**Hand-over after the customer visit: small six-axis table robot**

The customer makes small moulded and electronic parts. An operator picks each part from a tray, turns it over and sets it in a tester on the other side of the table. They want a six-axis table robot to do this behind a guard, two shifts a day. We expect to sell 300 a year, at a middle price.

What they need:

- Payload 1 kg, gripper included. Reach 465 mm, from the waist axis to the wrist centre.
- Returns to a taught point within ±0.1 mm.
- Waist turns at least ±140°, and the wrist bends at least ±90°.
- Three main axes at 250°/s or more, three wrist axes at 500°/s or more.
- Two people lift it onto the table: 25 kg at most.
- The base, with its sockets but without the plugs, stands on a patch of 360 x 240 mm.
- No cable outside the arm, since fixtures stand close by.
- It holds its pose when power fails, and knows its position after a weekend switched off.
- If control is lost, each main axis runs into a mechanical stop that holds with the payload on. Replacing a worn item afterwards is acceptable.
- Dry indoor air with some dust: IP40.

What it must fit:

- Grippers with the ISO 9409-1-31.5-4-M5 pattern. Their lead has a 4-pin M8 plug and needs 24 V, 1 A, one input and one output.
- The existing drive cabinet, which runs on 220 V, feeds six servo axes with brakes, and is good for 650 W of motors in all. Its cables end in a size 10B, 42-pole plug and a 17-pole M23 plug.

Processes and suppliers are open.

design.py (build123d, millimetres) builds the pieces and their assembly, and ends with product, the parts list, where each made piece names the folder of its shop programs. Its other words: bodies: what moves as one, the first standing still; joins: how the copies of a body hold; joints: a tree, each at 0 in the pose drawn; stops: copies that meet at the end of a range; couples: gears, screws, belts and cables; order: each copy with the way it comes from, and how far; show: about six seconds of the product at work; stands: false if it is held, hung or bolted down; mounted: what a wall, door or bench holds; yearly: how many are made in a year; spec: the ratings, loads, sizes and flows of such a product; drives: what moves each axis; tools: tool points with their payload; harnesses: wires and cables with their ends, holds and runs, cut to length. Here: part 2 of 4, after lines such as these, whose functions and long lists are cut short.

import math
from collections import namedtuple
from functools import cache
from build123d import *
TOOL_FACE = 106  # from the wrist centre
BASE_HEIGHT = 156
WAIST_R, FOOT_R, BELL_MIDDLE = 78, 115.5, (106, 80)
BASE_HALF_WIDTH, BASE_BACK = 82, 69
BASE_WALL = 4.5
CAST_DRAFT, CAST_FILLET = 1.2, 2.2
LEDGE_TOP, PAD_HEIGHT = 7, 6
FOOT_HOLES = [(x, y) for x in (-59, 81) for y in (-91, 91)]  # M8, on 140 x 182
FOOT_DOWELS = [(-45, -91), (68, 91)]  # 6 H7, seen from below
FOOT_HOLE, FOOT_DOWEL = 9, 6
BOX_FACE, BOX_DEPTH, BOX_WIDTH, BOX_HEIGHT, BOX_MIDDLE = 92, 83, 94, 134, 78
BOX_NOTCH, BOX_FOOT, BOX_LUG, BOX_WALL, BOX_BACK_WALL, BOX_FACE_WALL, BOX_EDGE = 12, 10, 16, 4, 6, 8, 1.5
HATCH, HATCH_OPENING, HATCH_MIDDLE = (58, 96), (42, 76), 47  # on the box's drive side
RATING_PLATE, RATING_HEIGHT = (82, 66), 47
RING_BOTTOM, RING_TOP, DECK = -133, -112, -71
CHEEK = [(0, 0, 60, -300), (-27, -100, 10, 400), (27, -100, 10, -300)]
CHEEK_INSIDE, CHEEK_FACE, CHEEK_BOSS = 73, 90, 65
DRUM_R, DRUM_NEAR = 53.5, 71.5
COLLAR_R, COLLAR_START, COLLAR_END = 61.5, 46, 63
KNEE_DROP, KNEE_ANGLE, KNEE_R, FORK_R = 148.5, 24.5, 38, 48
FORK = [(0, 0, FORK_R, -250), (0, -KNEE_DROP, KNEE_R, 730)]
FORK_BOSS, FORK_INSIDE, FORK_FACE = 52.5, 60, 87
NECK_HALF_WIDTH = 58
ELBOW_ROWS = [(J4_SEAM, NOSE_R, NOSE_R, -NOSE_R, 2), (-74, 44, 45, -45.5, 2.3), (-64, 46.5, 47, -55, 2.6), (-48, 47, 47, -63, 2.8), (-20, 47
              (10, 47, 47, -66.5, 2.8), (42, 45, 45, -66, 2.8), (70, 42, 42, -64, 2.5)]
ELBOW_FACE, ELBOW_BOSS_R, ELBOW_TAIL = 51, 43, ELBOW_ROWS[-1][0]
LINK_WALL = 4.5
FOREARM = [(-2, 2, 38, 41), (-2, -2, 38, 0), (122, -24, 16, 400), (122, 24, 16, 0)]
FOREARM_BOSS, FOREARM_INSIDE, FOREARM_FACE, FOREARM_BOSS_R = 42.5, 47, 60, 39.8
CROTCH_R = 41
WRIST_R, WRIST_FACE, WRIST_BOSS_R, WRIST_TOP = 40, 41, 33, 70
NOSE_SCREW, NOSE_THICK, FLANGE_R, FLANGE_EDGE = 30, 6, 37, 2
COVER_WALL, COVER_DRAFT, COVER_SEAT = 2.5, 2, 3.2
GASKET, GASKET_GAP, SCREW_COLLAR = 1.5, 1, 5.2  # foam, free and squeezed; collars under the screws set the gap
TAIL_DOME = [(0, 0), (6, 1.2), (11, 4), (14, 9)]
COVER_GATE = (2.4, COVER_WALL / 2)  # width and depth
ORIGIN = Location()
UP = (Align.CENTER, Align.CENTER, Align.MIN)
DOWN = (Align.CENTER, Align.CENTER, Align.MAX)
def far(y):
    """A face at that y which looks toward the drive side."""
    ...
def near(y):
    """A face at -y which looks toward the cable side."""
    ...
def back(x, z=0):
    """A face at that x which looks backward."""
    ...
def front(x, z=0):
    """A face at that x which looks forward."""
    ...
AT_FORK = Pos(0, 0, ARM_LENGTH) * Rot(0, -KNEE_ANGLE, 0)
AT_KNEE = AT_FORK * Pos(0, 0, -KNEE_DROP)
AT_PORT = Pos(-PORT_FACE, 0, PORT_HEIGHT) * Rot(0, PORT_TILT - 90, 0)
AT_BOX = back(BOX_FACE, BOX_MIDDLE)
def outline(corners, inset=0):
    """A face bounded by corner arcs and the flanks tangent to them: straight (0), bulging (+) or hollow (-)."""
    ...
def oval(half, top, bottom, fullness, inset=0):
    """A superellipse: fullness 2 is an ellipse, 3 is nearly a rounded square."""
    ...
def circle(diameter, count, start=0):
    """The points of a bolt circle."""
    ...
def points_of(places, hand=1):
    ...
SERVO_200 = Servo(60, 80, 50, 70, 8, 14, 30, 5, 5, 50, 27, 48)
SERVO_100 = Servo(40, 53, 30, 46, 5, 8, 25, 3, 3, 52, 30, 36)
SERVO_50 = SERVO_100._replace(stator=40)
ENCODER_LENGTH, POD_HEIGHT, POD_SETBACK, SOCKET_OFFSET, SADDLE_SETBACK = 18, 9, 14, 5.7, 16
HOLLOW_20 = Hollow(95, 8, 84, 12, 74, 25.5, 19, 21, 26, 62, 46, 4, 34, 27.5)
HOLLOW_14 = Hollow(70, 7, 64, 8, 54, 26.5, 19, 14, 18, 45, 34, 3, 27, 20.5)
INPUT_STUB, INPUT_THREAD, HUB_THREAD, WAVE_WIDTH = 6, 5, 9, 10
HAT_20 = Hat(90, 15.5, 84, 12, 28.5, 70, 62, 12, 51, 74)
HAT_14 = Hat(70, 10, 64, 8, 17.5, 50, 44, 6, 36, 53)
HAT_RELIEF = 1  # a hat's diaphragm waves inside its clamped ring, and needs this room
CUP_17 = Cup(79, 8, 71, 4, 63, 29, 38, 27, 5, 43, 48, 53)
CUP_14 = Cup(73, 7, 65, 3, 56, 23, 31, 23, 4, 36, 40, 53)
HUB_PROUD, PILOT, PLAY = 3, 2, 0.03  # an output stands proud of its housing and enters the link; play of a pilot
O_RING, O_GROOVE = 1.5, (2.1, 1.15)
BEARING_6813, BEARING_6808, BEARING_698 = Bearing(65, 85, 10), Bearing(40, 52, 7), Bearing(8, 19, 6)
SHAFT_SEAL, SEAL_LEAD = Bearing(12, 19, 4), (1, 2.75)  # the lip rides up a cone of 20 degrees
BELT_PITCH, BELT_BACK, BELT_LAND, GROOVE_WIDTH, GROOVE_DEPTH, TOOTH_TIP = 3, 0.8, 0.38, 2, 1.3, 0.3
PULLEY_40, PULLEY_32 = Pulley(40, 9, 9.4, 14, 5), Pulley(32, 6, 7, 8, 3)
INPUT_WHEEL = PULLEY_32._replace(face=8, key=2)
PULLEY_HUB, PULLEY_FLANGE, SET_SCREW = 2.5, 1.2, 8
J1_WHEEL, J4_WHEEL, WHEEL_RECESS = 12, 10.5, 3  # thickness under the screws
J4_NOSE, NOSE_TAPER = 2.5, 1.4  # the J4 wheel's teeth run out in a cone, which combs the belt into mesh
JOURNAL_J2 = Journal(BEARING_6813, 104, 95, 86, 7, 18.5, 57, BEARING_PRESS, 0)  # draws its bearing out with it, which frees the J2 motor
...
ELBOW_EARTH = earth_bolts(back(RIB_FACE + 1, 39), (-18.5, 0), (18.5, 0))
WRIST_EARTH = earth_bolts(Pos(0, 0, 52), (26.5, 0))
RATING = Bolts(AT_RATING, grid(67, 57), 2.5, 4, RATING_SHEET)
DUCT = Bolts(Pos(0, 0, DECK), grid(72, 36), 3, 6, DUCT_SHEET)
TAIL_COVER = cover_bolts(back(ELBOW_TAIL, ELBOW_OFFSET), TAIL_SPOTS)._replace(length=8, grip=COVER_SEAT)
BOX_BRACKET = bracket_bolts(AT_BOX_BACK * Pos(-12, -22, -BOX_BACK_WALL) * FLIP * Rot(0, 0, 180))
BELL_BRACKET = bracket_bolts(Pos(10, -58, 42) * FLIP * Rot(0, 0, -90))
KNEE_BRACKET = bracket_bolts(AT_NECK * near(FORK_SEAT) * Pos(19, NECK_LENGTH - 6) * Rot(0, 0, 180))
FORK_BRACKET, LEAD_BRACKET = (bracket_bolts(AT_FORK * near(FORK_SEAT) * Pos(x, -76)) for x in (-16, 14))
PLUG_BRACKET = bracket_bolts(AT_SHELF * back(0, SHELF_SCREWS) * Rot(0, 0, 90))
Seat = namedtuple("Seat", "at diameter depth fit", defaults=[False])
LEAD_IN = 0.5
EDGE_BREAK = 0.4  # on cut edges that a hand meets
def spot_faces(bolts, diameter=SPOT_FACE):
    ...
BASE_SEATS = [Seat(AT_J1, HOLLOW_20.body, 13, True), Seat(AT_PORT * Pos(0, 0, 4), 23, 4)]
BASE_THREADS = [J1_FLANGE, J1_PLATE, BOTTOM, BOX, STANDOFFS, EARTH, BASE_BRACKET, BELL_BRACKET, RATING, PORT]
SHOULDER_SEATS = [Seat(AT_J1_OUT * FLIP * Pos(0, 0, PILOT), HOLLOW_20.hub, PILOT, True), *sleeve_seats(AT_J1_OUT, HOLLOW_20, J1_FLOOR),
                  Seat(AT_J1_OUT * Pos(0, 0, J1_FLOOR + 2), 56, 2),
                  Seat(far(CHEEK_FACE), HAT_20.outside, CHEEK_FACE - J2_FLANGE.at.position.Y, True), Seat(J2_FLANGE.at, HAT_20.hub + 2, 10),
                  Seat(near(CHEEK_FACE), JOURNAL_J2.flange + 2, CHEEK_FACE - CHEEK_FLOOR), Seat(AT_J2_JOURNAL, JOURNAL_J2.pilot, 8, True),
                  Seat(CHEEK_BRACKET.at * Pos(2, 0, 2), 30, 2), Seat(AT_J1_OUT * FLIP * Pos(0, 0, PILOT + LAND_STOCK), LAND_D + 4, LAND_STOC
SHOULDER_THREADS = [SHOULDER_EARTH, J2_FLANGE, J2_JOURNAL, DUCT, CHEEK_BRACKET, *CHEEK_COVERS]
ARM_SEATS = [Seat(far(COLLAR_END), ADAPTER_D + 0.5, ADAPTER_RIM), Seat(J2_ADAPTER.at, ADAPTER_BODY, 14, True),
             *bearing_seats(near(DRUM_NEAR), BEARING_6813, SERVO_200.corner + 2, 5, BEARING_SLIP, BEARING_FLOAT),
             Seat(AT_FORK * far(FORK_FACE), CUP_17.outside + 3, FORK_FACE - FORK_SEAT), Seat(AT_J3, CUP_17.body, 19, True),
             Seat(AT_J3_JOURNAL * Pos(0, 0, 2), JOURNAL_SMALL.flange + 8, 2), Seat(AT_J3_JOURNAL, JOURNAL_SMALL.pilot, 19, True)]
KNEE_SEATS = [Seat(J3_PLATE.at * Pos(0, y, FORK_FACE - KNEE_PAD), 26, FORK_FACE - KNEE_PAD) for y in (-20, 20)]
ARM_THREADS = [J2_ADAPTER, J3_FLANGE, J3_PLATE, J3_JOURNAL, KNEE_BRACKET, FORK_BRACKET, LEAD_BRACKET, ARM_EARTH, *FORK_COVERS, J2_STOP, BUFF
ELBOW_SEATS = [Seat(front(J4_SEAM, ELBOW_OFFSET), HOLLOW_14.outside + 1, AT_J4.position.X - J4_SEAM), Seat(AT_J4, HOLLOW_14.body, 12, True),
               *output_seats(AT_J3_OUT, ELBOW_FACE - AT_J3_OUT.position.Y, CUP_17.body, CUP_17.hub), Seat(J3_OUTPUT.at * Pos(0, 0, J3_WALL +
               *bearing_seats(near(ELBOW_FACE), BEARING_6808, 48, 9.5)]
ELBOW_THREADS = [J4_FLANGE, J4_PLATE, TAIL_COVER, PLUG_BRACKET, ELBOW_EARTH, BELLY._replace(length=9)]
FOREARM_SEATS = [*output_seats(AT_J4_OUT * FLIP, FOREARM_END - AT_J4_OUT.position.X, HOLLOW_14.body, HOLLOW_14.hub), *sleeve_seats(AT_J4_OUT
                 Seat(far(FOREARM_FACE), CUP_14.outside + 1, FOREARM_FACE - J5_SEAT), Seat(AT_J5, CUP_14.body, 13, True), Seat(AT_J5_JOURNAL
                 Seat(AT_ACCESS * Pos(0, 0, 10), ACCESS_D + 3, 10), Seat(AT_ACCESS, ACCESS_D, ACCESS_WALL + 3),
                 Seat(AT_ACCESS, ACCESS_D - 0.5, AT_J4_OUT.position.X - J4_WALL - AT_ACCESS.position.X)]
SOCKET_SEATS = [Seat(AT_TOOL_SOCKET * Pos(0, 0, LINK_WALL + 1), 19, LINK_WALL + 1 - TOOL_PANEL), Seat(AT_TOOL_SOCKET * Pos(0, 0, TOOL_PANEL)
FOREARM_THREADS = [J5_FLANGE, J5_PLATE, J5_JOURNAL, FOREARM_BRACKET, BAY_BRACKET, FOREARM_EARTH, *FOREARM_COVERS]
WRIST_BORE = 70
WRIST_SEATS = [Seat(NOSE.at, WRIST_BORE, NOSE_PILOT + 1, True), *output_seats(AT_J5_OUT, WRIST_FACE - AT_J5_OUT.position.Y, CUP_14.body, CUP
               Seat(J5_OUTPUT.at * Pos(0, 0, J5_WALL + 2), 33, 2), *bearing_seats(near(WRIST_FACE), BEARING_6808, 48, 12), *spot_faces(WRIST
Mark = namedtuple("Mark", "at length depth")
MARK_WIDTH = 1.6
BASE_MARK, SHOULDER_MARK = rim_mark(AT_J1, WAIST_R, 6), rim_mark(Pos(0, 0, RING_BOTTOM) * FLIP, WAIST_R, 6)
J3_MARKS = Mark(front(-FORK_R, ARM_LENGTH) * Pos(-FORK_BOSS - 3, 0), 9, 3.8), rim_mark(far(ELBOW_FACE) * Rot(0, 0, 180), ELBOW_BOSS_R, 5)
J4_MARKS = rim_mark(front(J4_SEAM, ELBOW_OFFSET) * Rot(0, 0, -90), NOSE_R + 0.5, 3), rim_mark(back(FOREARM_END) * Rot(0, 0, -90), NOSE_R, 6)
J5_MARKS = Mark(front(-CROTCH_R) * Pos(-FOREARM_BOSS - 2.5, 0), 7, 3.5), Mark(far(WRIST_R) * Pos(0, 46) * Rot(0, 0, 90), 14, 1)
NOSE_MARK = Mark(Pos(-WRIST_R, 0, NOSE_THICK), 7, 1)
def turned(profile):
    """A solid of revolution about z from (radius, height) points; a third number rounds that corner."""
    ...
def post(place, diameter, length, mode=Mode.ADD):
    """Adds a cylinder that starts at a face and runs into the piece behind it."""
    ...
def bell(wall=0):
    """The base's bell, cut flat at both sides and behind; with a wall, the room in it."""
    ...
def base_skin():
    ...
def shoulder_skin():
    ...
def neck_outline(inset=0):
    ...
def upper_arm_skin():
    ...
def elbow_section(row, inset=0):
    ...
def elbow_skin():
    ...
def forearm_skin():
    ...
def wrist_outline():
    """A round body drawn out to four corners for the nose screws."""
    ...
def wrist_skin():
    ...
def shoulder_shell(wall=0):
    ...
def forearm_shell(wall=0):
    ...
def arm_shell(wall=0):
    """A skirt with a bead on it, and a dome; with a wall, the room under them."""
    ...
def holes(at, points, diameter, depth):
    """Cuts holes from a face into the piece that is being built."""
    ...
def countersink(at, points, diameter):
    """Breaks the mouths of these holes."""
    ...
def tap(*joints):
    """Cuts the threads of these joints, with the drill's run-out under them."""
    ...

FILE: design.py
def clear(bolts, at=None, counterbore=0):
    """Cuts the clearance holes of a joint through what it clamps."""
    under_head = (at or bolts.at) * Pos(0, 0, bolts.grip)
    holes(under_head, bolts.points, CLEARANCE[bolts.size], bolts.grip)
    if counterbore:
        holes(under_head * Pos(0, 0, counterbore), bolts.points, HEAD[bolts.size] + 0.5, counterbore)


def bore(*seats):
    for seat in seats:
        r = seat.diameter / 2
        mouth = [(r, -LEAD_IN), (r + LEAD_IN, 0)] if seat.fit else [(r, 0)]
        add(seat.at * turned([(0, 0), (0, -seat.depth), (r, -seat.depth), *mouth]), mode=Mode.SUBTRACT)


def zero_mark(*marks):
    for mark in marks:
        with BuildSketch(Plane(mark.at)) as groove:
            SlotOverall(mark.length, MARK_WIDTH)
        extrude(groove.sketch, amount=-mark.depth, mode=Mode.SUBTRACT)


def rounded_pocket(mouth, depth):
    """The room of a cast pocket, with a fillet round its floor."""
    with BuildPart() as pocket:
        extrude(mouth, depth)
        floor = pocket.faces().filter_by(Plane(mouth.face())).sort_by_distance(mouth)[-1]
        fillet(floor.edges(), CAST_FILLET)
    return pocket.part


def screw_pads(bolts, width, angle=0, height=3):
    """Leaves a pad under each screw in the room that is being built, to be spot-faced."""
    with BuildSketch(Plane(bolts.at).offset(SPOT_STOCK)) as pads:
        with Locations(*bolts.points):
            SlotOverall(SPOT_FACE - 2, width, rotation=angle)
    extrude(pads.sketch, amount=-SPOT_STOCK - height, mode=Mode.SUBTRACT)


def bracket_lug(bolts, reach):
    """Leaves a lug on the wall of the room that is being built; it ends that far past a bracket's screws."""
    with BuildSketch(Plane(bolts.at)) as lug:
        with Locations((reach, 0)):
            RectangleRounded(34, BRACKET_WIDTH + 2, 3, align=(Align.MAX, Align.CENTER))
    extrude(lug.sketch, amount=-LUG_THICK, mode=Mode.SUBTRACT)


# The castings: each is its skin less its room

@cache
def base_room():
    with BuildPart() as room:
        add(bell(BASE_WALL))
        with Locations((0, 0, 10)):
            Box(300, 300, BASE_HEIGHT - 19, align=UP, mode=Mode.INTERSECT)
        fillet(room.faces().filter_by(Plane.XY).edges(), CAST_FILLET)
        post(AT_J1, HOLLOW_20.outside + 3, 12, Mode.SUBTRACT)
        fillet(room.edges(Select.NEW), CAST_FILLET)
        with BuildSketch() as mouth:
            Circle(FOOT_R - 19)
            with Locations((BASE_BACK - 17, 0)):
                Rectangle(300, 2 * BASE_HALF_WIDTH - 33, align=(Align.MAX, Align.CENTER), mode=Mode.INTERSECT)
            fillet(mouth.vertices(), 12)
        extrude(amount=13)
        with BuildSketch(mode=Mode.PRIVATE) as recess:
            with Locations((0, -4)):
                Rectangle(BOX_WIDTH - 26, BOX_HEIGHT - 12)
            Rectangle(BOX_WIDTH - 10, BOX_HEIGHT - 34)
            fillet(recess.vertices(), 3)
        add(rounded_pocket(AT_BOX * Pos(0, 0, -BOX_FACE_WALL - 35) * recess.sketch, 35))
        with BuildSketch(Plane(AT_BOX)):
            with Locations((0, CABLE_WINDOW[2])):
                RectangleRounded(*CABLE_WINDOW[:2], 8)
        extrude(amount=-10)
        with BuildSketch(Plane(J1_PLATE.at).offset(-SPOT_STOCK)):  # two ribs carry the motor plate
            with Locations(*[(x, 12) for x in {x for x, y in J1_PLATE.points}]):
                SlotOverall(78, 12, rotation=90)
        extrude(amount=-45, taper=-2, mode=Mode.SUBTRACT)
        screw_pads(J1_PLATE, 10, 90)
        post(AT_PORT, 28, 8, Mode.SUBTRACT)
        post(AT_J1_STOP, *J1_BOSS, Mode.SUBTRACT)
        bracket_lug(BELL_BRACKET, BRACKET_HEEL)
    return room.part


def make_base():
    with BuildPart() as base:
        add(base_skin())
        chamfer(base.faces().sort_by(Axis.X)[-1].edges(), EDGE_BREAK)
        add(base_room(), mode=Mode.SUBTRACT)
        bore(*BASE_SEATS, *spot_faces(J1_PLATE))
        tap(*BASE_THREADS)
        holes(AT_LEDGE, FOOT_HOLES, FOOT_HOLE, LEDGE_TOP + PAD_HEIGHT)
        holes(AT_SOLES, FOOT_DOWELS, FOOT_DOWEL, 9)
        for face in (AT_LEDGE, AT_SOLES):
            countersink(face, FOOT_HOLES, FOOT_HOLE)
        countersink(AT_SOLES, FOOT_DOWELS, FOOT_DOWEL)
        add(AT_J1_STOP * turned([(0, 0), (0, -J1_PIN_DEPTH - 0.18 * J1_PIN_HOLE), (J1_PIN_HOLE / 2, -J1_PIN_DEPTH), (J1_PIN_HOLE / 2, 0)]), mode=Mode.SUBTRACT)
        countersink(AT_J1_STOP, [(0, 0)], J1_PIN_HOLE)
        zero_mark(BASE_MARK)
    return base.part


def box_outline(wall=0):
    with BuildSketch() as cross:
        Rectangle(BOX_WIDTH - 2 * wall, BOX_HEIGHT - 2 * (BOX_NOTCH + wall))
        Rectangle(BOX_WIDTH - 2 * (BOX_NOTCH + wall), BOX_HEIGHT - 2 * wall)
        fillet(cross.vertices(), 3.5)
    return cross.sketch


@cache
def box_skin():
    with BuildPart() as box:
        extrude(box_outline(), BOX_DEPTH, taper=CAST_DRAFT)
        fillet(box.edges().group_by(Axis.Z)[-1], BOX_EDGE)
        with BuildSketch():
            RectangleRounded(BOX_WIDTH - 1, BOX_HEIGHT - 1, 5)
        extrude(amount=BOX_LUG, taper=CAST_DRAFT)
    return box.part


@cache
def box_room():
    depth = BOX_DEPTH - BOX_BACK_WALL
    with BuildPart() as room:
        loft([box_outline(BOX_WALL), Pos(0, 0, depth) * box_outline(BOX_WALL + depth * math.tan(math.radians(CAST_DRAFT)))], ruled=True)
        fillet(room.edges().group_by(Axis.Z)[-1], CAST_FILLET)
    return room.part


def on_box(bolts):
    return bolts._replace(at=AT_BOX_RIM.inverse() * bolts.at)


def make_connector_box():
    rear = Pos(0, 0, BOX_DEPTH)
    with BuildPart() as box:
        add(box_skin())
        add(box_room(), mode=Mode.SUBTRACT)
        with BuildSketch():  # four feet stand on the base beside the gasket
            RectangleRounded(BOX_WIDTH - 1, BOX_HEIGHT - 1, 5)
            Rectangle(BOX_WIDTH - 2 * BOX_FOOT, BOX_HEIGHT, mode=Mode.SUBTRACT)
            Rectangle(BOX_WIDTH, BOX_HEIGHT - 2 * BOX_FOOT, mode=Mode.SUBTRACT)
        extrude(amount=-GASKET_GAP)
        clear(BOX, Pos(0, 0, -GASKET_GAP))
        with BuildSketch(Plane(rear)):
            with Locations(POWER_SOCKET):
                RectangleRounded(*POWER_CUTOUT, 4)
            with Locations(ENCODER_SOCKET):
                Circle(ENCODER_CUTOUT / 2)
        extrude(amount=-BOX_BACK_WALL, mode=Mode.SUBTRACT)
        with BuildSketch(Plane(back(BOX_WIDTH / 2, HATCH_MIDDLE))):
            RectangleRounded(*HATCH_OPENING, 6, rotation=90)
        extrude(amount=-2 * BOX_WALL, mode=Mode.SUBTRACT)
        tap(*map(on_box, (POWER, SIGNAL, HATCH_SCREWS, BOX_BRACKET._replace(length=8))))
    return box.part


def sector(inner, outer, angle, inner_corner=SEAT_CORNER, outer_corner=SEAT_CORNER):
    """A piece of a ring on the -x side, with round corners."""
    with BuildSketch(mode=Mode.PRIVATE) as plan:
        Polygon((0, 0), *[circle(4 * outer, 1, 180 + side * angle / 2)[0] for side in (-1, 1)], align=None)
        Circle(outer, mode=Mode.INTERSECT)
        Circle(inner, mode=Mode.SUBTRACT)
        fillet(plan.vertices().group_by(Axis.X)[0], outer_corner)
        fillet(plan.vertices().group_by(Axis.X)[-1], inner_corner)
    return plan.face()


def waist_track(start=-J1_TRACK_END, end=J1_TRACK_END):
    with BuildSketch() as track:
        with BuildLine(mode=Mode.PRIVATE) as middle:
            CenterArc((0, 0), J1_TRACK_R, start, end - start)
        SlotArc(middle.wire(), J1_TRACK_WIDTH)
    return AT_J1_TRACK * track.face()


def cushion_seat():
    """Crosses both walls of the J1 track; it narrows inward, so the cushion cannot leave it that way."""
    return AT_J1_TRACK * sector(J1_LUG_R - SEAT_CORNER - 1, SKIRT_R, J1_CUSHION_ANGLE - math.degrees(PAD_PRESS / J1_TRACK_R))


@cache
def shoulder_room():
    floor = AT_J1_OUT.position.Z
    lug = sector(J1_LUG_R, WAIST_R, J1_LUG_ANGLE)  # holds the J1 cushion
    with BuildPart() as room:
        with BuildSketch(Plane.XY.offset(RING_BOTTOM)):
            Circle(SKIRT_R)
            add(lug, mode=Mode.SUBTRACT)
        extrude(amount=floor - PILOT - RING_BOTTOM)
        fillet(room.edges().group_by(Axis.Z)[-1], CAST_FILLET)
        with BuildSketch(Plane.XY.offset(RING_BOTTOM), mode=Mode.PRIVATE) as relief:
            Circle(60)
            Circle(LAND_D / 2, mode=Mode.SUBTRACT)
            add(lug, mode=Mode.SUBTRACT)
        add(rounded_pocket(relief.sketch, floor + 6 - RING_BOTTOM))
        post(AT_J1_OUT, LAND_D, PILOT + LAND_STOCK, Mode.SUBTRACT)
        post(Pos(0, 0, DECK), 62, DECK - floor - J1_FLOOR - 2)
        with BuildSketch(Plane.XZ):  # cable tunnel to the cheeks
            with Locations((0, DECK - 17.5)):
                RectangleRounded(54, 24, 8)
        extrude(amount=CHEEK_FACE - 1, both=True)
        add(rounded_pocket(near(CHEEK_FACE) * outline(CHEEK, POCKET_RIM + 1.2), CHEEK_FLOOR + 2 - CHEEK_FACE))
        with BuildSketch(Plane(far(CHEEK_FACE))):
            add(outline(CHEEK, POCKET_RIM + 1))
            Circle(HAT_20.outside / 2 + 8, mode=Mode.SUBTRACT)
        extrude(amount=CHEEK_FLOOR - CHEEK_FACE)
        screw_pads(SHOULDER_EARTH, 10, 90, 6)
    return room.part


def make_shoulder():
    with BuildPart() as shoulder:
        add(shoulder_skin())
        add(shoulder_room(), mode=Mode.SUBTRACT)
        bore(*SHOULDER_SEATS, *spot_faces(SHOULDER_EARTH))
        tap(*SHOULDER_THREADS)
        for bolts in (J1_OUTPUT, cushion_bolts(FRONT_CUSHION), cushion_bolts(REAR_CUSHION)):
            clear(bolts)
        extrude(waist_track(), J1_TRACK_DEPTH, (0, 0, 1), mode=Mode.SUBTRACT)
        extrude(cushion_seat(), J1_SEAT_DEPTH, (0, 0, 1), mode=Mode.SUBTRACT)
        zero_mark(SHOULDER_MARK)
    return shoulder.part


def knee_pads():
    """The two pads under the J3 motor plate."""
    with BuildSketch(Plane(J3_PLATE.at).offset(SPOT_STOCK)) as pads:
        with Locations(*[(x, y + math.copysign(6, y)) for x, y in J3_PLATE.points]):
            RectangleRounded(15, 20, 3)
    return pads.sketch


@cache
def upper_arm_room():
    with BuildPart() as room:
        extrude(neck_outline(5), NECK_HALF_WIDTH - 5, both=True)
        fillet(room.edges().filter_by(GeomType.CIRCLE), 4)
        post(far(COLLAR_END), ADAPTER_D + 4, COLLAR_END - COLLAR_START + 4, Mode.SUBTRACT)
        post(far(COLLAR_START - 4), 2 * DRUM_R - 10, COLLAR_START + DRUM_NEAR - 18)
        post(AT_KNEE * far(FORK_SEAT), 2 * KNEE_R - 12, 2 * FORK_SEAT)
        for side in (1, -1):
            add(rounded_pocket(AT_FORK * near(side * FORK_FACE) * outline(FORK, POCKET_RIM), side * (FORK_FLOOR - FORK_FACE)))
        post(AT_FORK * far(FORK_SEAT + 2), 2 * FORK_R - 8, 2 * FORK_SEAT + 4, Mode.SUBTRACT)
        with BuildSketch(Plane(FORK_BRACKET.at)):  # a rib under the two brackets
            Rectangle(3 * FORK_R, BRACKET_WIDTH + 4)
        extrude(amount=-4, mode=Mode.SUBTRACT)
        bracket_lug(KNEE_BRACKET, 5)
        screw_pads(ARM_EARTH, 10, 90)
        extrude(knee_pads(), KNEE_LUGS - KNEE_PAD - SPOT_STOCK, mode=Mode.SUBTRACT)
    return room.part


def make_upper_arm():
    with BuildPart() as arm:
        add(upper_arm_skin())
        add(upper_arm_room(), mode=Mode.SUBTRACT)
        bore(*ARM_SEATS, *KNEE_SEATS, *spot_faces(ARM_EARTH))
        tap(*ARM_THREADS)
        post(AT_J3_STOP, STOP_PIN_HOLE, STOP_PIN[1], Mode.SUBTRACT)
        zero_mark(J3_MARKS[0])
    return arm.part


@cache
def elbow_room():
    with BuildPart() as room:
        loft([elbow_section(row, LINK_WALL) for row in [*ELBOW_ROWS[2:-1], (ELBOW_TAIL + 3, *ELBOW_ROWS[-1][1:])]])
        split(bisect_by=Plane.YZ.offset(AT_J4.position.X + 11))
        post(far(ELBOW_FACE), CUP_17.body + 11, 13, Mode.SUBTRACT)
        fillet(room.edges(Select.NEW), CAST_FILLET)
        post(AT_J3_OUT, 46, J3_WALL + 2, Mode.SUBTRACT)
        fillet(room.edges(Select.NEW), CAST_FILLET)
        post(near(ELBOW_FACE), 2 * ELBOW_BOSS_R + 2, TRACK_DEPTH + 3.5, Mode.SUBTRACT)
        fillet(room.edges(Select.NEW), CAST_FILLET)
        with BuildSketch(Plane(J4_PLATE.at).offset(-SPOT_STOCK)):  # lugs for the motor plate
            with Locations(*[(x, y + math.copysign(11, y)) for x, y in J4_PLATE.points]):
                RectangleRounded(14, 30, 4)
        extrude(amount=-10, mode=Mode.SUBTRACT)
        screw_pads(J4_PLATE, 7.5)
        with Locations(*[TAIL_COVER.at * spot * Pos(1, 0, 4) for spot in TAIL_SPOTS]):
            Cylinder(5, 16, align=DOWN, mode=Mode.SUBTRACT)
        with BuildSketch(Plane.XZ):  # the rib for the plug bracket and the earth screws
            with Locations((RIB_FACE, RIB_EDGE)):
                RectangleRounded(RIB_THICK, 40, 1.5, align=(Align.MAX, Align.MIN))
        extrude(amount=ELBOW_FACE, both=True, mode=Mode.SUBTRACT)
        screw_pads(ELBOW_EARTH, 10)
    return room.part


def stop_track():
    with BuildSketch() as track:
        with BuildLine(mode=Mode.PRIVATE) as middle:
            CenterArc((0, 0), TRACK_R, PIN_ENDS[0] - PAD_LEAD, PIN_ENDS[1] - PIN_ENDS[0] + 2 * PAD_LEAD)
        SlotArc(middle.wire(), TRACK_WIDTH)
    return near(ELBOW_FACE) * track.face()


def make_elbow():
    with BuildPart() as elbow:
        add(elbow_skin())
        add(elbow_room(), mode=Mode.SUBTRACT)
        bore(*ELBOW_SEATS, *spot_faces(J4_PLATE), *spot_faces(ELBOW_EARTH))
        tap(*ELBOW_THREADS)
        clear(J3_OUTPUT)
        extrude(stop_track(), TRACK_DEPTH, (0, 1, 0), mode=Mode.SUBTRACT)
        zero_mark(J3_MARKS[1], J4_MARKS[0])
    return elbow.part


@cache
def forearm_room():
    height = 2 * (CROTCH_R - 1 - LINK_WALL)
    with BuildPart() as room:
        with BuildSketch(Plane.XZ) as bay:
            with Locations((AT_ACCESS.position.X + 6, 0)):
                Rectangle(70, height, align=(Align.MIN, Align.CENTER))
            fillet(bay.vertices().group_by(Axis.X)[0], 24)
            fillet(bay.vertices().group_by(Axis.X)[-1], 14)
        extrude(amount=FOREARM_FACE - 11, both=True)
        fillet(room.faces().filter_by(Plane.XZ).edges(), 4)
        loft([back(124) * oval(44, 33, -33, 3), back(AT_J4_OUT.position.X - J4_WALL - 2) * oval(33, 31, -31, 2.2)])
        fillet(room.faces().sort_by(Axis.X)[-1].edges(), CAST_FILLET)
        with BuildSketch(Plane(AT_J5_MOTOR)):
            RectangleRounded(62, 48, 10)
        extrude(amount=-12)
        with BuildSketch(Plane(near(FOREARM_FACE))):
            with Locations((FOREARM_WINDOW[2], 0)):
                RectangleRounded(*FOREARM_WINDOW[:2], 12)
        extrude(amount=-12)
    return room.part

def make_forearm():
    with BuildPart() as forearm:
        add(forearm_skin())
        add(forearm_room(), mode=Mode.SUBTRACT)
        bore(*FOREARM_SEATS, *SOCKET_SEATS)
        tap(*FOREARM_THREADS)
        clear(J4_OUTPUT)
        zero_mark(J4_MARKS[1], J5_MARKS[0])
    return forearm.part


@cache
def wrist_room():
    radius = WRIST_BORE / 2 - 1.5
    with BuildPart() as room:
        with BuildSketch(Plane.XZ):
            with BuildLine():
                end = RadiusArc((0, -radius), (radius, 0), -radius)
                Polyline(end @ 1, (radius, WRIST_TOP), (0, WRIST_TOP), end @ 0)
            make_face()
        revolve(axis=Axis.Z)
        post(far(WRIST_FACE), 2 * WRIST_BOSS_R + 2, 12.5, Mode.SUBTRACT)
        post(AT_J5_OUT, 41, J5_WALL + 2, Mode.SUBTRACT)
        post(near(WRIST_FACE), BEARING_6808.outside + 10, 10, Mode.SUBTRACT)
        stud = WRIST_EARTH.at * Pos(*WRIST_EARTH.points[0])
        with BuildSketch(Plane(stud)):
            SlotCenterPoint((5, 0), (0, 0), 9)
        extrude(amount=-14, mode=Mode.SUBTRACT)
        post(stud * Pos(0, 0, SPOT_STOCK), 9, SPOT_STOCK, Mode.SUBTRACT)
    return room.part


def make_wrist():
    with BuildPart() as wrist:
        add(wrist_skin())
        add(wrist_room(), mode=Mode.SUBTRACT)
        bore(*WRIST_SEATS)
        tap(NOSE, WRIST_EARTH)
        clear(J5_OUTPUT)
        zero_mark(J5_MARKS[1])
    return wrist.part


# Moulded covers and their gaskets

def tail_shell(wall=0):
    with BuildPart() as body:
        loft([Pos(0, 0, z * (1 - wall / TAIL_DOME[-1][0])) * oval(*ELBOW_ROWS[-1][1:], inset + wall * (1 - z / 28)) for z, inset in TAIL_DOME])
    return body.part


def screw_pocket(width, floor):
    """A drafted notch, open to the outside, in which a screw head sits."""
    with BuildPart() as pocket:
        with BuildSketch(Plane.XY.offset(floor)):
            SlotCenterPoint((5, 0), (0, 0), width)
        extrude(amount=40, taper=-COVER_DRAFT)
    return pocket.part


def cover_outside(shell, spots, collar):
    with BuildPart() as outside:
        add(shell())
        add([spot * screw_pocket(6.6, COVER_SEAT) for spot in spots], mode=Mode.SUBTRACT)
        if collar:
            with Locations(*spots):
                Cylinder(SCREW_COLLAR / 2, collar, align=DOWN)
        holes(Pos(0, 0, COVER_SEAT), points_of(spots), CLEARANCE[3], COVER_SEAT + collar)
    return outside.part


def cover_room(shell, spots):
    with BuildPart() as room:
        add(shell(COVER_WALL))
        add([spot * screw_pocket(10.6, -1) for spot in spots], mode=Mode.SUBTRACT)
    return room.part


def cover(shell, spots, collar=GASKET_GAP):
    with BuildPart() as moulding:
        add(cover_outside(shell, spots, collar))
        add(cover_room(shell, spots), mode=Mode.SUBTRACT)
    return moulding.part


def make_shoulder_cover():
    return cover(shoulder_shell, CHEEK_SPOTS)


@cache
def make_arm_cable_cover():
    return cover(arm_shell, FORK_SPOTS)


def make_arm_belt_cover():
    with BuildPart() as moulding:
        mirror(make_arm_cable_cover(), about=Plane.YZ)
    return moulding.part


def make_forearm_cover():
    return cover(forearm_shell, FOREARM_SPOTS)


def make_tail_cap():
    with BuildPart() as moulding:
        add(cover(tail_shell, TAIL_SPOTS, collar=0))
        with Locations(TAIL_GATE * Pos(0.1, 0)):  # a land on the underside, where the gate is trimmed clear of the seating rim
            Box(1, *COVER_GATE, align=(Align.MAX, Align.CENTER, Align.MIN))
    return moulding.part


def gasket(rim, spots):
    with BuildPart() as seal:
        with BuildSketch():
            add(outline(rim))
            add(outline(rim, 3.4), mode=Mode.SUBTRACT)
            with Locations(*spots):
                Circle(5)
            add(outline(rim), mode=Mode.INTERSECT)
            with Locations(*spots):
                Circle(SCREW_COLLAR / 2, mode=Mode.SUBTRACT)
        extrude(amount=GASKET)
    return seal.part


def make_shoulder_gasket():
    return gasket(CHEEK, CHEEK_SPOTS)


def make_arm_gasket():
    return gasket(FORK, FORK_SPOTS)


def make_forearm_gasket():
    return gasket(FOREARM, FOREARM_SPOTS)


def make_box_gasket():
    with BuildPart() as seal:
        with BuildSketch():
            add(box_outline())
            add(box_outline(BOX_WALL), mode=Mode.SUBTRACT)
        extrude(amount=GASKET)
    return seal.part


# Turned and milled pieces

J6_PILOT = Seat(Pos(0, 0, NOSE_THICK), HAT_14.outside, PILOT, True)  # H7
J2_RELIEF, J6_RELIEF = Seat(FLIP, HAT_20.hub + 1, HAT_RELIEF), Seat(Pos(0, 0, NOSE_THICK - PILOT), HAT_14.hub + 1, HAT_RELIEF)


def make_nose_plate():
    """Closes the wrist, and centres the J6 motor below and its reducer above on one axis."""
    down = NOSE.at.inverse()
    with BuildPart() as plate:
        extrude(wrist_outline(), NOSE_THICK)
        chamfer(plate.faces().filter_by(Plane.XY).edges(), EDGE_BREAK)
        post(ORIGIN, WRIST_BORE - PLAY, NOSE_PILOT)
        chamfer(plate.edges().group_by(Axis.Z)[0], LEAD_IN)
        bore(Seat(down * J6_MOTOR.at, SERVO_50.pilot, NOSE_THICK + NOSE_PILOT, True), J6_PILOT, J6_RELIEF)
        zero_mark(NOSE_MARK)
        clear(NOSE, ORIGIN)
        holes(down * J6_FLANGE.at, J6_FLANGE.points, J6_FLANGE.size, NOSE_THICK + NOSE_PILOT)
        tap(J6_MOTOR._replace(at=down * J6_MOTOR.at))  # blind, as they lie inside the reducer's O-ring
    return plate.part


FLANGE_HEIGHT = TOOL_FACE - WRIST_TOP - NOSE_THICK - 1
FLANGE_WEB = TOOL_FACE - J6_OUTPUT.at.position.Z
FLANGE_MARK = Mark(front(-FLANGE_R, 7 - FLANGE_HEIGHT) * Rot(0, 0, 90), 17, 0.4)
TOOL_DOWEL = circle(TOOL_CIRCLE, 1, 90)
FLANGE_MOUTHS = {"counterbores": (J6_OUTPUT.points, HEAD[J6_OUTPUT.size] + 0.5), "tool screws": (TOOL.points, TOOL.size), "dowel hole": (TOOL_DOWEL, TOOL_PIN[0])}


def tool_flange_profile():
    skirt, hub, recess = HAT_14.outside / 2 + 0.5, HAT_14.hub / 2, TOOL_RECESS[0] / 2
    step, room, roof = -FLANGE_WEB - PILOT, FLANGE_ROOM[0] / 2, FLANGE_ROOM[1] - FLANGE_WEB
    return [(0, roof), (room, roof), (room, -FLANGE_WEB), (hub, -FLANGE_WEB), (hub, step + LEAD_IN), (hub + LEAD_IN, step), (skirt, step), (skirt, -FLANGE_HEIGHT),
            (FLANGE_R - EDGE_BREAK, -FLANGE_HEIGHT), (FLANGE_R, EDGE_BREAK - FLANGE_HEIGHT), (FLANGE_R, 0, FLANGE_EDGE), (recess + LEAD_IN, 0), (recess, -LEAD_IN), (recess, -TOOL_RECESS[1]), (0, -TOOL_RECESS[1])]


def make_tool_flange():
    """A cap over the J6 reducer; its flat face has the holes of ISO 9409-1-31.5-4-M5, and tools centre in the 20 H7 recess."""
    with BuildPart() as flange:
        add(turned(tool_flange_profile()))
        clear(J6_OUTPUT, Pos(0, 0, -FLANGE_WEB), FLANGE_WEB - J6_OUTPUT.grip)
        tap(TOOL._replace(at=ORIGIN))
        holes(ORIGIN, TOOL_DOWEL, *TOOL_PIN)
        for points, diameter in FLANGE_MOUTHS.values():
            countersink(ORIGIN, points, diameter)
        zero_mark(FLANGE_MARK)
    return flange.part


def adapter_profile():
    rim, body, pilot, hub = ADAPTER_D / 2, (ADAPTER_BODY - PLAY) / 2, SERVO_200.pilot / 2, HAT_20.hub / 2
    step, top = ADAPTER_THICK - ADAPTER_RIM, ADAPTER_THICK
    return [(pilot, LEAD_IN), (pilot + LEAD_IN, 0), (body - LEAD_IN, 0), (body, LEAD_IN), (body, step), (rim - LEAD_IN, step), (rim, step + LEAD_IN), (rim, top),
            (hub + LEAD_IN, top), (hub, top - LEAD_IN), (hub, top - PILOT), (pilot, top - PILOT)]


def make_motor_adapter():
    """Closes the drum; the J2 motor is on one face and the reducer's circular spline on the other"""
    with BuildPart() as adapter:
        add(turned(adapter_profile()))
        clear(J2_OUTPUT, AT_J2_MOTOR.inverse() * J2_OUTPUT.at, ADAPTER_THICK - PILOT - J2_OUTPUT.grip)
        clear(J2_ADAPTER, AT_J2_MOTOR.inverse() * J2_ADAPTER.at, ADAPTER_RIM - J2_ADAPTER.grip)
        tap(ADAPTER_THREADS)
    return adapter.part


def journal_profile(journal):
    flange, pilot, seat, inside = journal.flange / 2, (journal.pilot - PLAY) / 2, (journal.bearing.bore + journal.oversize) / 2, journal.bore / 2
    tip, shoulder, step = -journal.reach, journal.bearing.width + journal.end_play - journal.reach, -journal.pilot_length
    return [(inside, tip + 1), (inside + 1, tip), (seat - LEAD_IN, tip), (seat, tip + LEAD_IN), (seat, shoulder), (seat + 1.8, shoulder), (seat + 1.8, step),
            (pilot - LEAD_IN, step), (pilot, step + LEAD_IN), (pilot, 0), (flange, 0), (flange, JOURNAL_FLANGE - LEAD_IN), (flange - LEAD_IN, JOURNAL_FLANGE),
            (pilot - 2, JOURNAL_FLANGE), (inside + 3, step + 5), (inside, step + 2)]


def idle_journal(journal):
    """A hollow stub axle: it carries the idle bearing, and the harness runs through it"""
    with BuildPart() as stub:
        add(turned(journal_profile(journal)))
        holes(Pos(0, 0, JOURNAL_FLANGE), circle(journal.bolt_circle, 6), CLEARANCE[4], JOURNAL_FLANGE)
    return stub.part


def make_shoulder_journal():
    return idle_journal(JOURNAL_J2)


def make_fork_journal():
    return idle_journal(JOURNAL_SMALL)


CIRCLIP_GROOVE, CIRCLIP_BAND, CIRCLIP_LUG = (20, 1.1), 2.2, 4.1  # DIN 472, 19


def input_cap_profile(unit):
    rim, spigot, seat, boss = unit.outside / 2, (unit.recess - PLAY) / 2, BEARING_698.outside / 2, CAP_BOSS / 2
    return [(seat, CAP_START + LEAD_IN), (seat + LEAD_IN, CAP_START), (boss + 1, CAP_START), (boss + 1, -PILOT), (spigot - LEAD_IN, -PILOT), (spigot, LEAD_IN - PILOT), (spigot, 0), (rim, 0),
            (rim, CAP_PLATE), (boss, CAP_PLATE), (boss, CAP_HEIGHT - LEAD_IN), (boss - LEAD_IN, CAP_HEIGHT), (seat - CAP_LIP, CAP_HEIGHT), (seat - CAP_LIP, BEARING_END), (seat, BEARING_END)]


def input_cap(unit):
    """Closes a belt-driven reducer and holds the seal and the two bearings of its input shaft"""
    with BuildPart() as cap:
        add(turned(input_cap_profile(unit)))
        post(Pos(0, 0, BEARING_START), *CIRCLIP_GROOVE, Mode.SUBTRACT)
        holes(Pos(0, 0, CAP_PLATE), circle(unit.bolt_circle, 8), CLEARANCE[unit.screw], CAP_PLATE)
    return cap.part


def make_elbow_input_cap():
    return input_cap(CUP_17)


def make_wrist_input_cap():
    return input_cap(CUP_14)


def make_bearing_spacer():
    """Stands between the outer rings of an input shaft's bearings"""
    return ring(*SPACER, 0, SPACER_LENGTH)


def key_place(shaft, key, z):
    """The floor of a keyway, on the +x side of a shaft."""
    return back(shaft / 2 - 0.6 * key, z)


def make_key(width=INPUT_WHEEL.key, length=KEY_LENGTH):
    with BuildPart() as key:
        with BuildSketch():
            SlotOverall(length, width, rotation=90)
        extrude(amount=width)
    return key.part


def input_shaft_profile():
    r, collar, (drop, cone) = BEARING_698.bore / 2, SHAFT_SEAL.bore / 2, SEAL_LEAD
    return [(0, SHAFT_START), (r - LEAD_IN, SHAFT_START), (r, SHAFT_START + LEAD_IN), (r, SHAFT_COLLAR), (collar, SHAFT_COLLAR), (collar, BEARING_START - cone),
            (collar - drop, BEARING_START), (r, BEARING_START), (r, SHAFT_END - LEAD_IN), (r - LEAD_IN, SHAFT_END), (0, SHAFT_END)]


def make_input_shaft():
    """Keyed to the wave generator at one end and to the wheel at the other; the seal runs on its collar, which a ground cone leads in"""
    with BuildPart() as shaft:
        add(turned(input_shaft_profile()))
        add([key_place(INPUT_WHEEL.bore, INPUT_WHEEL.key, z) * make_key() for z in SHAFT_KEYS], mode=Mode.SUBTRACT)
    return shaft.part


def pitch_radius(pulley):
    return pulley.teeth * BELT_PITCH / (2 * math.pi)


def tip_radius(pulley):
    return round(pitch_radius(pulley) - BELT_LAND, 2)


def grooves(pulley, start):
    """Cuts the tooth gaps of a pulley."""
    with BuildSketch(Plane.XY.offset(start)) as gaps:
        with PolarLocations(tip_radius(pulley) - GROOVE_DEPTH + GROOVE_WIDTH, pulley.teeth):
            SlotOverall(2 * GROOVE_WIDTH, GROOVE_WIDTH)
    extrude(gaps.sketch, amount=pulley.face, mode=Mode.SUBTRACT)


def tooth_tips(wheel, pulley):
    return wheel.edges().filter_by(Axis.Z).filter_by(lambda e: abs(math.hypot(*tuple(e.center())[:2]) - tip_radius(pulley)) < 0.001)


def wheel_profile(unit, pulley, thick, nose):
    inside, tip, seat, top = unit.bore / 2, tip_radius(pulley), unit.input / 2, thick + WHEEL_RECESS
    end = [(tip - NOSE_TAPER, 0), (tip, nose)] if nose else [(tip, 0)]
    return [(inside, 0), *end, (tip, nose + pulley.face), (seat + 3, nose + pulley.face), (seat + 3, top), (seat + LEAD_IN, top), (seat, top - LEAD_IN), (seat, thick), (inside, thick)]


def belt_wheel(unit, pulley, thick, nose=0):
    """The toothed wheel on a hollow reducer's input; the belt slides on from its open end"""
    tip, toothed = tip_radius(pulley), pulley._replace(face=nose + pulley.face)
    with BuildPart() as wheel:
        add(turned(wheel_profile(unit, toothed, thick, 0)))
        grooves(toothed, 0)
        fillet(tooth_tips(wheel, pulley), TOOTH_TIP)
        if nose:
            add(turned([(tip - NOSE_TAPER, 0), (tip + NOSE_TAPER, 0), (tip + NOSE_TAPER, 2 * nose)]), mode=Mode.SUBTRACT)
        holes(Pos(0, 0, thick), circle(unit.input_circle, 6), CLEARANCE[3], thick)
    return wheel.part


def make_waist_wheel():
    return belt_wheel(HOLLOW_20, PULLEY_40, J1_WHEEL)


def make_roll_wheel():
    return belt_wheel(HOLLOW_14, PULLEY_32, J4_WHEEL, J4_NOSE)


WHEEL_THREAD = Bolts(Pos(0, 0, WHEEL_SCREW) * far(WHEEL_HUB / 2), [(0, 0)], 3, SET_SCREW, 0)


def input_wheel_profile():
    bore, nose, cup, hub, tip = INPUT_WHEEL.bore / 2, 5.7, CAP_BOSS / 2 + 0.5, WHEEL_HUB / 2, tip_radius(INPUT_WHEEL)
    floor, teeth_end = CAP_HEIGHT + 1, WHEEL_START + INPUT_WHEEL.face
    return [(bore, BEARING_END), (nose, BEARING_END), (nose, floor), (cup, floor), (cup, WHEEL_START), (tip, WHEEL_START), (tip, teeth_end), (hub, teeth_end),
            (hub, SHAFT_END - 1), (hub - 1, SHAFT_END), (bore, SHAFT_END)]


def make_input_wheel():
    """A toothed cup that reaches over the cap's boss, so that the belt pulls at the outer bearing; it has no flange, and the belt slides on"""
    with BuildPart() as wheel:
        add(turned(input_wheel_profile()))
        grooves(INPUT_WHEEL, WHEEL_START)
        fillet(tooth_tips(wheel, INPUT_WHEEL), TOOTH_TIP)
        keyed_bore(INPUT_WHEEL.bore, INPUT_WHEEL.key)
        post(WHEEL_THREAD.at, WHEEL_THREAD.size, WHEEL_HUB / 2, Mode.SUBTRACT)
    return wheel.part


PRESS, BEAD = 0.1, 0.2  # plastic in aluminium; a bead snaps out behind the wall and holds when the press has crept


def sleeve_profile(unit, wall, wheel):
    outside, end = (unit.bore - 1) / 2, -unit.face - unit.depth - INPUT_STUB - wheel - 6
    tube, inside, seat = outside - 0.1, outside - 1.25, outside + PRESS / 2
    return [(inside, end + 0.6), (inside + 0.6, end), (tube, end), (tube, 0.3), (outside + BEAD, 1.3), (outside + BEAD, 1.8), (seat, 1.8), (seat, wall), (outside + 2.5, wall), (outside + 2.5, wall + 2), (inside + 1.5, wall + 2), (inside, wall + 0.5)]


def make_waist_sleeve():
    """Keeps the harness off the spinning input shaft"""
    return turned(sleeve_profile(HOLLOW_20, J1_FLOOR, J1_WHEEL))


def make_roll_sleeve():
    return turned(sleeve_profile(HOLLOW_14, J4_WALL, J4_WHEEL))


def liner_profile(journal):
    (bore, mouth), (_, tip), *_, rim, flare, throat = journal_profile(journal)
    inside, seat, bead, nose, top = bore - LINER_WALL, bore + PRESS / 2, bore + 2 * BEAD, tip - LINER_WALL, JOURNAL_FLANGE + LINER_WALL
    return [(inside, nose, 1.2), (bore - 0.1, nose), (bead, tip), (bead, mouth - 2 * BEAD), (seat, mouth - 2 * BEAD), (seat, throat[1] + PRESS / 2), flare, rim, (rim[0], top),
            (rim[0] - 1.2, top, 2), (inside, throat[1] + 2, LINER_FLARE)]


def make_journal_liner():
    """A trumpet that covers a journal's bore and both its mouths; the harness slides on it"""
    return turned(liner_profile(JOURNAL_SMALL))


def make_shoulder_liner():
    return turned(liner_profile(JOURNAL_J2))


# Polyurethane pieces

def access_plug_profile():
    seat, bead, head, inside = ACCESS_D / 2 + PRESS, ACCESS_D / 2 + 3 * BEAD, ACCESS_D / 2 + 1.3, ACCESS_D / 2 - 2
    tip, draft = -ACCESS_WALL - 3, 0.15
    return [(0, 1.8), (inside - draft, 1.8), (inside, tip), (seat - LEAD_IN, tip), (bead, tip + 2), (seat, -ACCESS_WALL), (seat + draft, 0), (head, 0), (head - 0.1, 3), (head - 2.3, 4), (0, 4)]


def make_access_plug():
    """The bumper on which the wrist lands at both ends of J5. It shuts the hole through which the forearm's screws are driven, and is prised out at two notches"""
    with BuildPart() as plug:
        add(turned(access_plug_profile()))
        with BuildSketch():
            with PolarLocations(ACCESS_D / 2 + 2.4, 2, 45):
                RectangleRounded(4, PRY_NOTCH, 0.5)
        extrude(amount=5, taper=-COVER_DRAFT, mode=Mode.SUBTRACT)
    return plug.part


def waist_cushion_outline():
    return sector(J1_LUG_R, SKIRT_R + PAD_PRESS / 2, J1_CUSHION_ANGLE, EDGE_BREAK, SEAT_CORNER + PAD_PRESS / 2)


def make_waist_cushion():
    """Pressed into its seat and shut in by the base; the pin drives it against the walls of the track beyond"""
    with BuildPart() as cushion:
        extrude(waist_cushion_outline(), J1_CUSHION_THICK)
    return cushion.part


def make_arm_stop_sleeve():
    return ring(SLEEVE_BORE, J2_SLEEVE, 0, STOP_HEAD)


def cushion_length(height):
    """From a cushion's back to its slanted end, at that height over the deck."""
    slant = math.radians(STRIKE)
    return CUSHION_BACK - (DECK + height) * math.tan(slant) - J2_SLEEVE / 2 / math.cos(slant)


def stop_cushion(size):
    """A bar whose slanted end is square to the blow, which presses it on the deck. It slides out from under the drum when its screw is undone"""
    with BuildPart() as cushion:
        with BuildSketch(Plane.YZ):
            low, high = -size.height / 2, size.height / 2
            Polygon((low, -cushion_length(0)), (high, -cushion_length(size.height)), (high, 0), (low, 0), align=None)
        extrude(amount=size.width / 2, both=True)
        if all(size.rebate):
            with Locations((size.width / 2, high)):
                Box(*size.rebate, cushion_length(0), align=Align.MAX, mode=Mode.SUBTRACT)
        tap(cushion_bolts(size)._replace(at=ORIGIN))
    return cushion.part


def make_front_cushion():
    return stop_cushion(FRONT_CUSHION)


def make_rear_cushion():
    return stop_cushion(REAR_CUSHION)


def pad_outline():
    pin, half = STOP_PIN[0] / 2, TRACK_WIDTH / 2
    outer, inner = ((TRACK_R + x, y, PAD_HORN) for turn in (41, 145) for x, y in circle(2 * (pin + PAD_HORN), 1, turn))  # so wide that the flanks press on the track's walls
    return outline([(*inner, -pin), (*outer, TRACK_R + half), (*circle(2 * TRACK_R, 1, PAD_LEAD)[0], half + PAD_PRESS / 2, half - TRACK_R)])


def make_stop_pad():
    """Its hollow end cradles the pin, its heel and flanks are pressed into the end of the track, and the fork shuts it in with room to swell"""
    with BuildPart() as pad:
        extrude(pad_outline(), PAD_THICK / 2, both=True)
    return pad.part


# Sheet metal

def motor_plate(servo, corners, slots, slot_angle):
    """Carries a motor; its slots lie along the belt, to tension it"""
    with BuildPart() as plate:
        with BuildSketch() as blank:
            Polygon(*corners, align=None)
            fillet(blank.vertices(), 4)
            Circle(servo.pilot / 2 + 0.15, mode=Mode.SUBTRACT)
            with Locations(*slots):
                SlotCenterToCenter(3, CLEARANCE[4], rotation=slot_angle, mode=Mode.SUBTRACT)
        extrude(amount=THICK_SHEET)
        holes(Pos(0, 0, THICK_SHEET), circle(servo.bolt_circle, 4, 45), 4, THICK_SHEET)
    return plate.part


def make_waist_motor_plate():
    corners = [(45, -24), (45, 30), (-45, 30), (-45, -24), (-38, -30), (38, -30)]
    return motor_plate(SERVO_200, corners, J1_PLATE.points, 90)


def make_elbow_motor_plate():
    corners = [(side * x, side * y) for side in (1, -1) for x, y in ((20, 20), (11, 21), (4.5, 31), (-4.5, 31), (-11, 21), (-20, 20))]
    return motor_plate(SERVO_100, corners, J3_PLATE.points, 0)


def make_roll_motor_plate():
    corners = [(35, -27.5), (35, -16), (20, -12), (20, 12), (35, 16), (35, 27.5), (18, 27.5), (-20, 20), (-20, -20), (18, -27.5)]
    return motor_plate(SERVO_50, corners, J4_PLATE.points, 0)


def make_wrist_motor_plate():
    corners = [(21, -22), (21, 22), (7, 39), (-7, 39), (-21, 22), (-21, -22), (-7, -39), (7, -39)]
    return motor_plate(SERVO_50, corners, J5_PLATE.points, 90)


def make_grease_cap():
    """Closes the open side of the J2 reducer"""
    with BuildPart() as cap:
        Cylinder(HAT_20.outside / 2 - 0.2, SHEET, align=UP)
        bore(J2_RELIEF)
        holes(Pos(0, 0, SHEET), J2_FLANGE.points, CLEARANCE[3], SHEET)
    return cap.part


def end_plate(wave, *joints):
    """Screwed to a wave generator and to the end of the motor's shaft, it holds the cam at its depth both ways"""
    with BuildPart() as plate:
        Cylinder(wave.plate / 2, THIN_SHEET, align=UP)
        for bolts in joints:
            clear(bolts, ORIGIN)
    return plate.part


def make_shoulder_end_plate():
    return end_plate(WAVE_J2, J2_WAVE, J2_SHAFT)


def make_wrist_end_plate():
    return end_plate(WAVE_J6, J6_WAVE, J6_SHAFT)


def make_bottom_plate():
    with BuildPart() as plate:
        with BuildSketch() as blank:
            Circle(FOOT_R - 7)
            with Locations((BASE_BACK - 4, 0)):
                Rectangle(300, 2 * BASE_HALF_WIDTH - 10, align=(Align.MAX, Align.CENTER), mode=Mode.INTERSECT)
            fillet(blank.vertices(), 8)
        extrude(amount=THIN_SHEET)
        clear(BOTTOM, ORIGIN)
    return plate.part


CLIP_THREAD = CELL_CLIP._replace(at=AT_HATCH.inverse() * AT_CELL)


def make_cell_hatch():
    """Carries the backup cell, and opens the way to the board's plugs while the box stays on the base"""
    with BuildPart() as hatch:
        with BuildSketch():
            RectangleRounded(*HATCH, 5)
        extrude(amount=SHEET)
        clear(HATCH_SCREWS, ORIGIN)
        tap(CLIP_THREAD)
    return hatch.part


def make_rating_plate():
    with BuildPart() as plate:
        with BuildSketch():
            RectangleRounded(*RATING_PLATE, 1)
        extrude(amount=RATING_SHEET)
        clear(RATING, ORIGIN)
    return plate.part


def make_tie_bracket(height=BRACKET_HEIGHT):
    """An angle with a window; the harness is tied to the bar above it"""
    with BuildPart() as bracket:
        with BuildSketch(Plane.XZ) as angle:
            inside = BRACKET_HEEL - THIN_SHEET
            Polygon((BRACKET_TOE, 0), (BRACKET_HEEL, 0), (BRACKET_HEEL, height), (inside, height), (inside, THIN_SHEET), (BRACKET_TOE, THIN_SHEET), align=None)
            fillet(angle.vertices().sort_by_distance((inside, THIN_SHEET))[0], THIN_SHEET)
            fillet(angle.vertices().sort_by_distance((BRACKET_HEEL, 0))[0], 2 * THIN_SHEET)
        extrude(amount=BRACKET_WIDTH / 2, both=True)
        with BuildSketch(Plane(back(BRACKET_HEEL, height - BRACKET_WINDOW[2]))):
            RectangleRounded(*BRACKET_WINDOW[:2], 1)
        extrude(amount=-THIN_SHEET, mode=Mode.SUBTRACT)
        holes(Pos(0, 0, THIN_SHEET), BRACKET_HOLES, CLEARANCE[3], THIN_SHEET)
    return bracket.part


def make_knee_bracket():
    return make_tie_bracket(KNEE_BRACKET_HEIGHT)


def shelf_plan(start):
    """The plug bracket's shelf from that x on: a neck, two wings with two slots for ties in each, and a tongue."""
    with BuildSketch() as plan:
        with Locations((start, 0)):
            Rectangle(WING_MIDDLE - start, BRACKET_WIDTH, align=(Align.MIN, Align.CENTER))
            Rectangle(SHELF_TONGUE[0] - start, SHELF_TONGUE[1], align=(Align.MIN, Align.CENTER))
        with Locations((WING_MIDDLE, 0)):
            Rectangle(*SHELF_WINGS)
        fillet(plan.vertices().filter_by(lambda v: v.X > start + 1), 1.5)
        with Locations(*[(WING_MIDDLE, side * y) for side in (-1, 1) for y in (SLOT_OFFSET, SLOT_OFFSET - SLOT_PITCH)]):
            RectangleRounded(*SHELF_SLOT, 1, mode=Mode.SUBTRACT)
    return plan.face()


def make_plug_bracket():
    """Hangs from the elbow's rib; the two harnesses are tied under its wings, and their plug pairs to its tongue"""
    bend = 2 * THIN_SHEET
    with BuildPart() as bracket:
        with BuildSketch(Plane.XZ) as angle:
            Polygon((0, 0), (bend + 1, 0), (bend + 1, THIN_SHEET), (THIN_SHEET, THIN_SHEET), (THIN_SHEET, SHELF_FLANGE), (0, SHELF_FLANGE), align=None)
            fillet(angle.vertices().sort_by_distance((THIN_SHEET, THIN_SHEET))[0], THIN_SHEET)
            fillet(angle.vertices().sort_by_distance((0, 0))[0], bend)
        extrude(amount=BRACKET_WIDTH / 2, both=True)
        extrude(shelf_plan(bend), THIN_SHEET)
        clear(PLUG_BRACKET, AT_SHELF.inverse() * PLUG_BRACKET.at)
    return bracket.part


def hood_line():
    """The inside of the cable hood, from its crown out to its flange."""
    crown = DUCT_HEIGHT - DUCT_SHEET
    with BuildLine() as inside:
        Polyline((0, crown), (DUCT_R / 2, crown), (DUCT_R, 0), (DUCT_FLANGE, 0))
        for corner, radius in (((DUCT_R / 2, crown), 50), ((DUCT_R, 0), 4)):
            fillet(inside.vertices().sort_by_distance(corner)[0], radius)
    return inside.wire()


def make_cable_hood():
    """A spun dome over the well in which the harness leaves J1; its brim is trimmed to two ears."""
    with BuildPart() as hood:
        with BuildSketch(Plane.XZ):
            add(Face(hood_line().offset_2d(DUCT_SHEET, side=Side.LEFT)))
        revolve(axis=Axis.Z)
        Box(3 * DUCT_FLANGE, DUCT_WIDTH, 3 * DUCT_HEIGHT, mode=Mode.INTERSECT)
        clear(DUCT, ORIGIN)
    return hood.part


def make_encoder_board():
    """Gathers the six encoder lines, earths their screens and feeds them from the cell"""
    with BuildPart() as board:
        with BuildSketch():
            Rectangle(*BOARD_SIZE)
        extrude(amount=BOARD_THICK)
        holes(Pos(0, 0, BOARD_THICK), BOARD.points, 3.2, BOARD_THICK)
    return board.part


# Bought units: their mounting faces, and plain insides

def servo_outline(servo):
    """A square frame with its corners turned off and relieved for the screws."""
    with BuildSketch() as frame:
        Rectangle(servo.side, servo.side)
        Circle(servo.corner / 2, mode=Mode.INTERSECT)
        with PolarLocations(servo.bolt_circle / 2 + 4, 4, 45):
            SlotCenterToCenter(8, 8, mode=Mode.SUBTRACT)
    return frame.sketch

def socket_mouth(servo, side):
    """The power socket (side 1) or the encoder socket (-1); both look toward the tail."""
    return Vector(servo.side / 2 + POD_HEIGHT / 2, side * SOCKET_OFFSET, POD_SETBACK - servo.stator)


def make_servo_stator(servo):
    with BuildPart() as stator:
        extrude(servo_outline(servo), -servo.stator)
        with BuildSketch():
            Rectangle(servo.side, servo.side)
            Circle(servo.corner / 2, mode=Mode.INTERSECT)
        extrude(amount=-servo.flange)
        Cylinder(servo.pilot / 2, 2.5, align=UP)
        holes(ORIGIN, circle(servo.bolt_circle, 4, 45), CLEARANCE[4], servo.flange)
        with BuildSketch(Plane(socket_mouth(servo, 0))) as pod:
            Rectangle(POD_HEIGHT, 24)
            fillet(pod.vertices().group_by(Axis.X)[-1], 2)
        extrude(amount=16)
        for side, size in ((1, (7.1, 10.1, 6.2)), (-1, (4.4, 9, 3.2))):
            with Locations(socket_mouth(servo, side)):
                Box(*size, align=UP, mode=Mode.SUBTRACT)
        post(Pos(0, 0, -servo.flange - 3), servo.side / 2 + 1, servo.stator - servo.flange - 7, Mode.SUBTRACT)
        Hole(servo.shaft / 2 + 0.05)
    return stator.part


def make_servo_rotor(servo):
    """Shaft with its key and tapped end, magnets, brake disc and encoder disc."""
    tail = -servo.stator - servo.brake - ENCODER_LENGTH / 2
    with BuildPart() as rotor:
        post(Pos(0, 0, servo.shaft_length), servo.shaft, servo.shaft_length - tail)
        chamfer(rotor.edges().sort_by(Axis.Z)[-1], LEAD_IN)
        post(Pos(0, 0, -servo.flange - 3.2), servo.side / 2, servo.stator - servo.flange - 7.4)
        post(Pos(0, 0, -servo.stator - 4), servo.side * 0.6, 3)
        post(Pos(0, 0, tail + 1), servo.side / 2, 1)
        add(key_place(servo.shaft, servo.key, servo.shaft_length - 10) * make_key(servo.key, 16))
        post(Pos(0, 0, servo.shaft_length), servo.end_thread, 2 * servo.end_thread, Mode.SUBTRACT)
    return rotor.part


def make_servo_brake(servo):
    with BuildPart() as brake:
        extrude(Pos(0, 0, -servo.stator) * servo_outline(servo), -servo.brake)
        with Locations((servo.side / 2, 0, -servo.stator - SADDLE_SETBACK)):  # saddle for a cable tie
            Box(2.6, 6, 9, align=(Align.MIN, Align.CENTER, Align.CENTER))
            Box(1.4, 6, 4, align=(Align.MIN, Align.CENTER, Align.CENTER), mode=Mode.SUBTRACT)
        post(Pos(0, 0, -servo.stator - 3.7), servo.side * 0.6 + 2, 3.6, Mode.SUBTRACT)
        post(ORIGIN, servo.shaft + 1, servo.stator + servo.brake, Mode.SUBTRACT)
    return brake.part


def make_servo_encoder(servo):
    start = Pos(0, 0, -servo.stator - servo.brake)
    with BuildPart() as encoder:
        post(start, servo.encoder_d, ENCODER_LENGTH)
        fillet(encoder.edges().sort_by(Axis.Z)[0], 3)
        post(start, servo.encoder_d - 6, ENCODER_LENGTH - 3, Mode.SUBTRACT)
    return encoder.part


def keyway_reach(diameter, key):
    return diameter / 2 + 0.4 * key + 0.2


def keyed_bore(diameter, key):
    """Cuts a bore with its keyway through the piece that is being built."""
    Cylinder(diameter / 2, 100, mode=Mode.SUBTRACT)
    Box(keyway_reach(diameter, key), key, 100, align=(Align.MIN, Align.CENTER, Align.CENTER), mode=Mode.SUBTRACT)


def ring(inside, outside, start, end):
    return turned([(inside / 2, start), (outside / 2, start), (outside / 2, end), (inside / 2, end)])


def seal_groove(at, bore):
    middle = bore + O_RING
    add(at * ring(middle - O_GROOVE[0], middle + O_GROOVE[0], -O_GROOVE[1], 0), mode=Mode.SUBTRACT)


def make_hollow_housing(unit):
    with BuildPart() as housing:
        add(ring(unit.shaft + 0.2, unit.body, -unit.depth, unit.face - HUB_PROUD))
        chamfer(housing.edges().filter_by(GeomType.CIRCLE).group_by(SortBy.RADIUS)[-1], 0.8)
        add(ring(unit.body, unit.outside, 0, unit.flange))
        holes(Pos(0, 0, unit.flange), circle(unit.bolt_circle, unit.bolts), CLEARANCE[3], unit.flange)
        post(Pos(0, 0, unit.face), unit.hub + 0.2, unit.face - 2, Mode.SUBTRACT)
    return housing.part


def make_hollow_output(unit):
    with BuildPart() as output:
        add(ring(unit.shaft + 0.9, unit.hub, 2.2, unit.face))
        chamfer(output.edges().filter_by(GeomType.CIRCLE), LEAD_IN)
        holes(Pos(0, 0, unit.face), circle(unit.hub_circle, 8), unit.hub_thread, HUB_THREAD)
    return output.part


def make_hollow_input(unit):
    end = -unit.depth - INPUT_STUB
    with BuildPart() as shaft:
        add(ring(unit.bore, unit.shaft, end, unit.face + 1))
        add(ring(unit.bore, unit.input, end, -unit.depth - 0.4))
        chamfer(shaft.edges().filter_by(GeomType.CIRCLE).group_by(SortBy.RADIUS)[-1], LEAD_IN)
        holes(Pos(0, 0, end) * FLIP, circle(unit.input_circle, 6), 3, INPUT_THREAD)
    return shaft.part
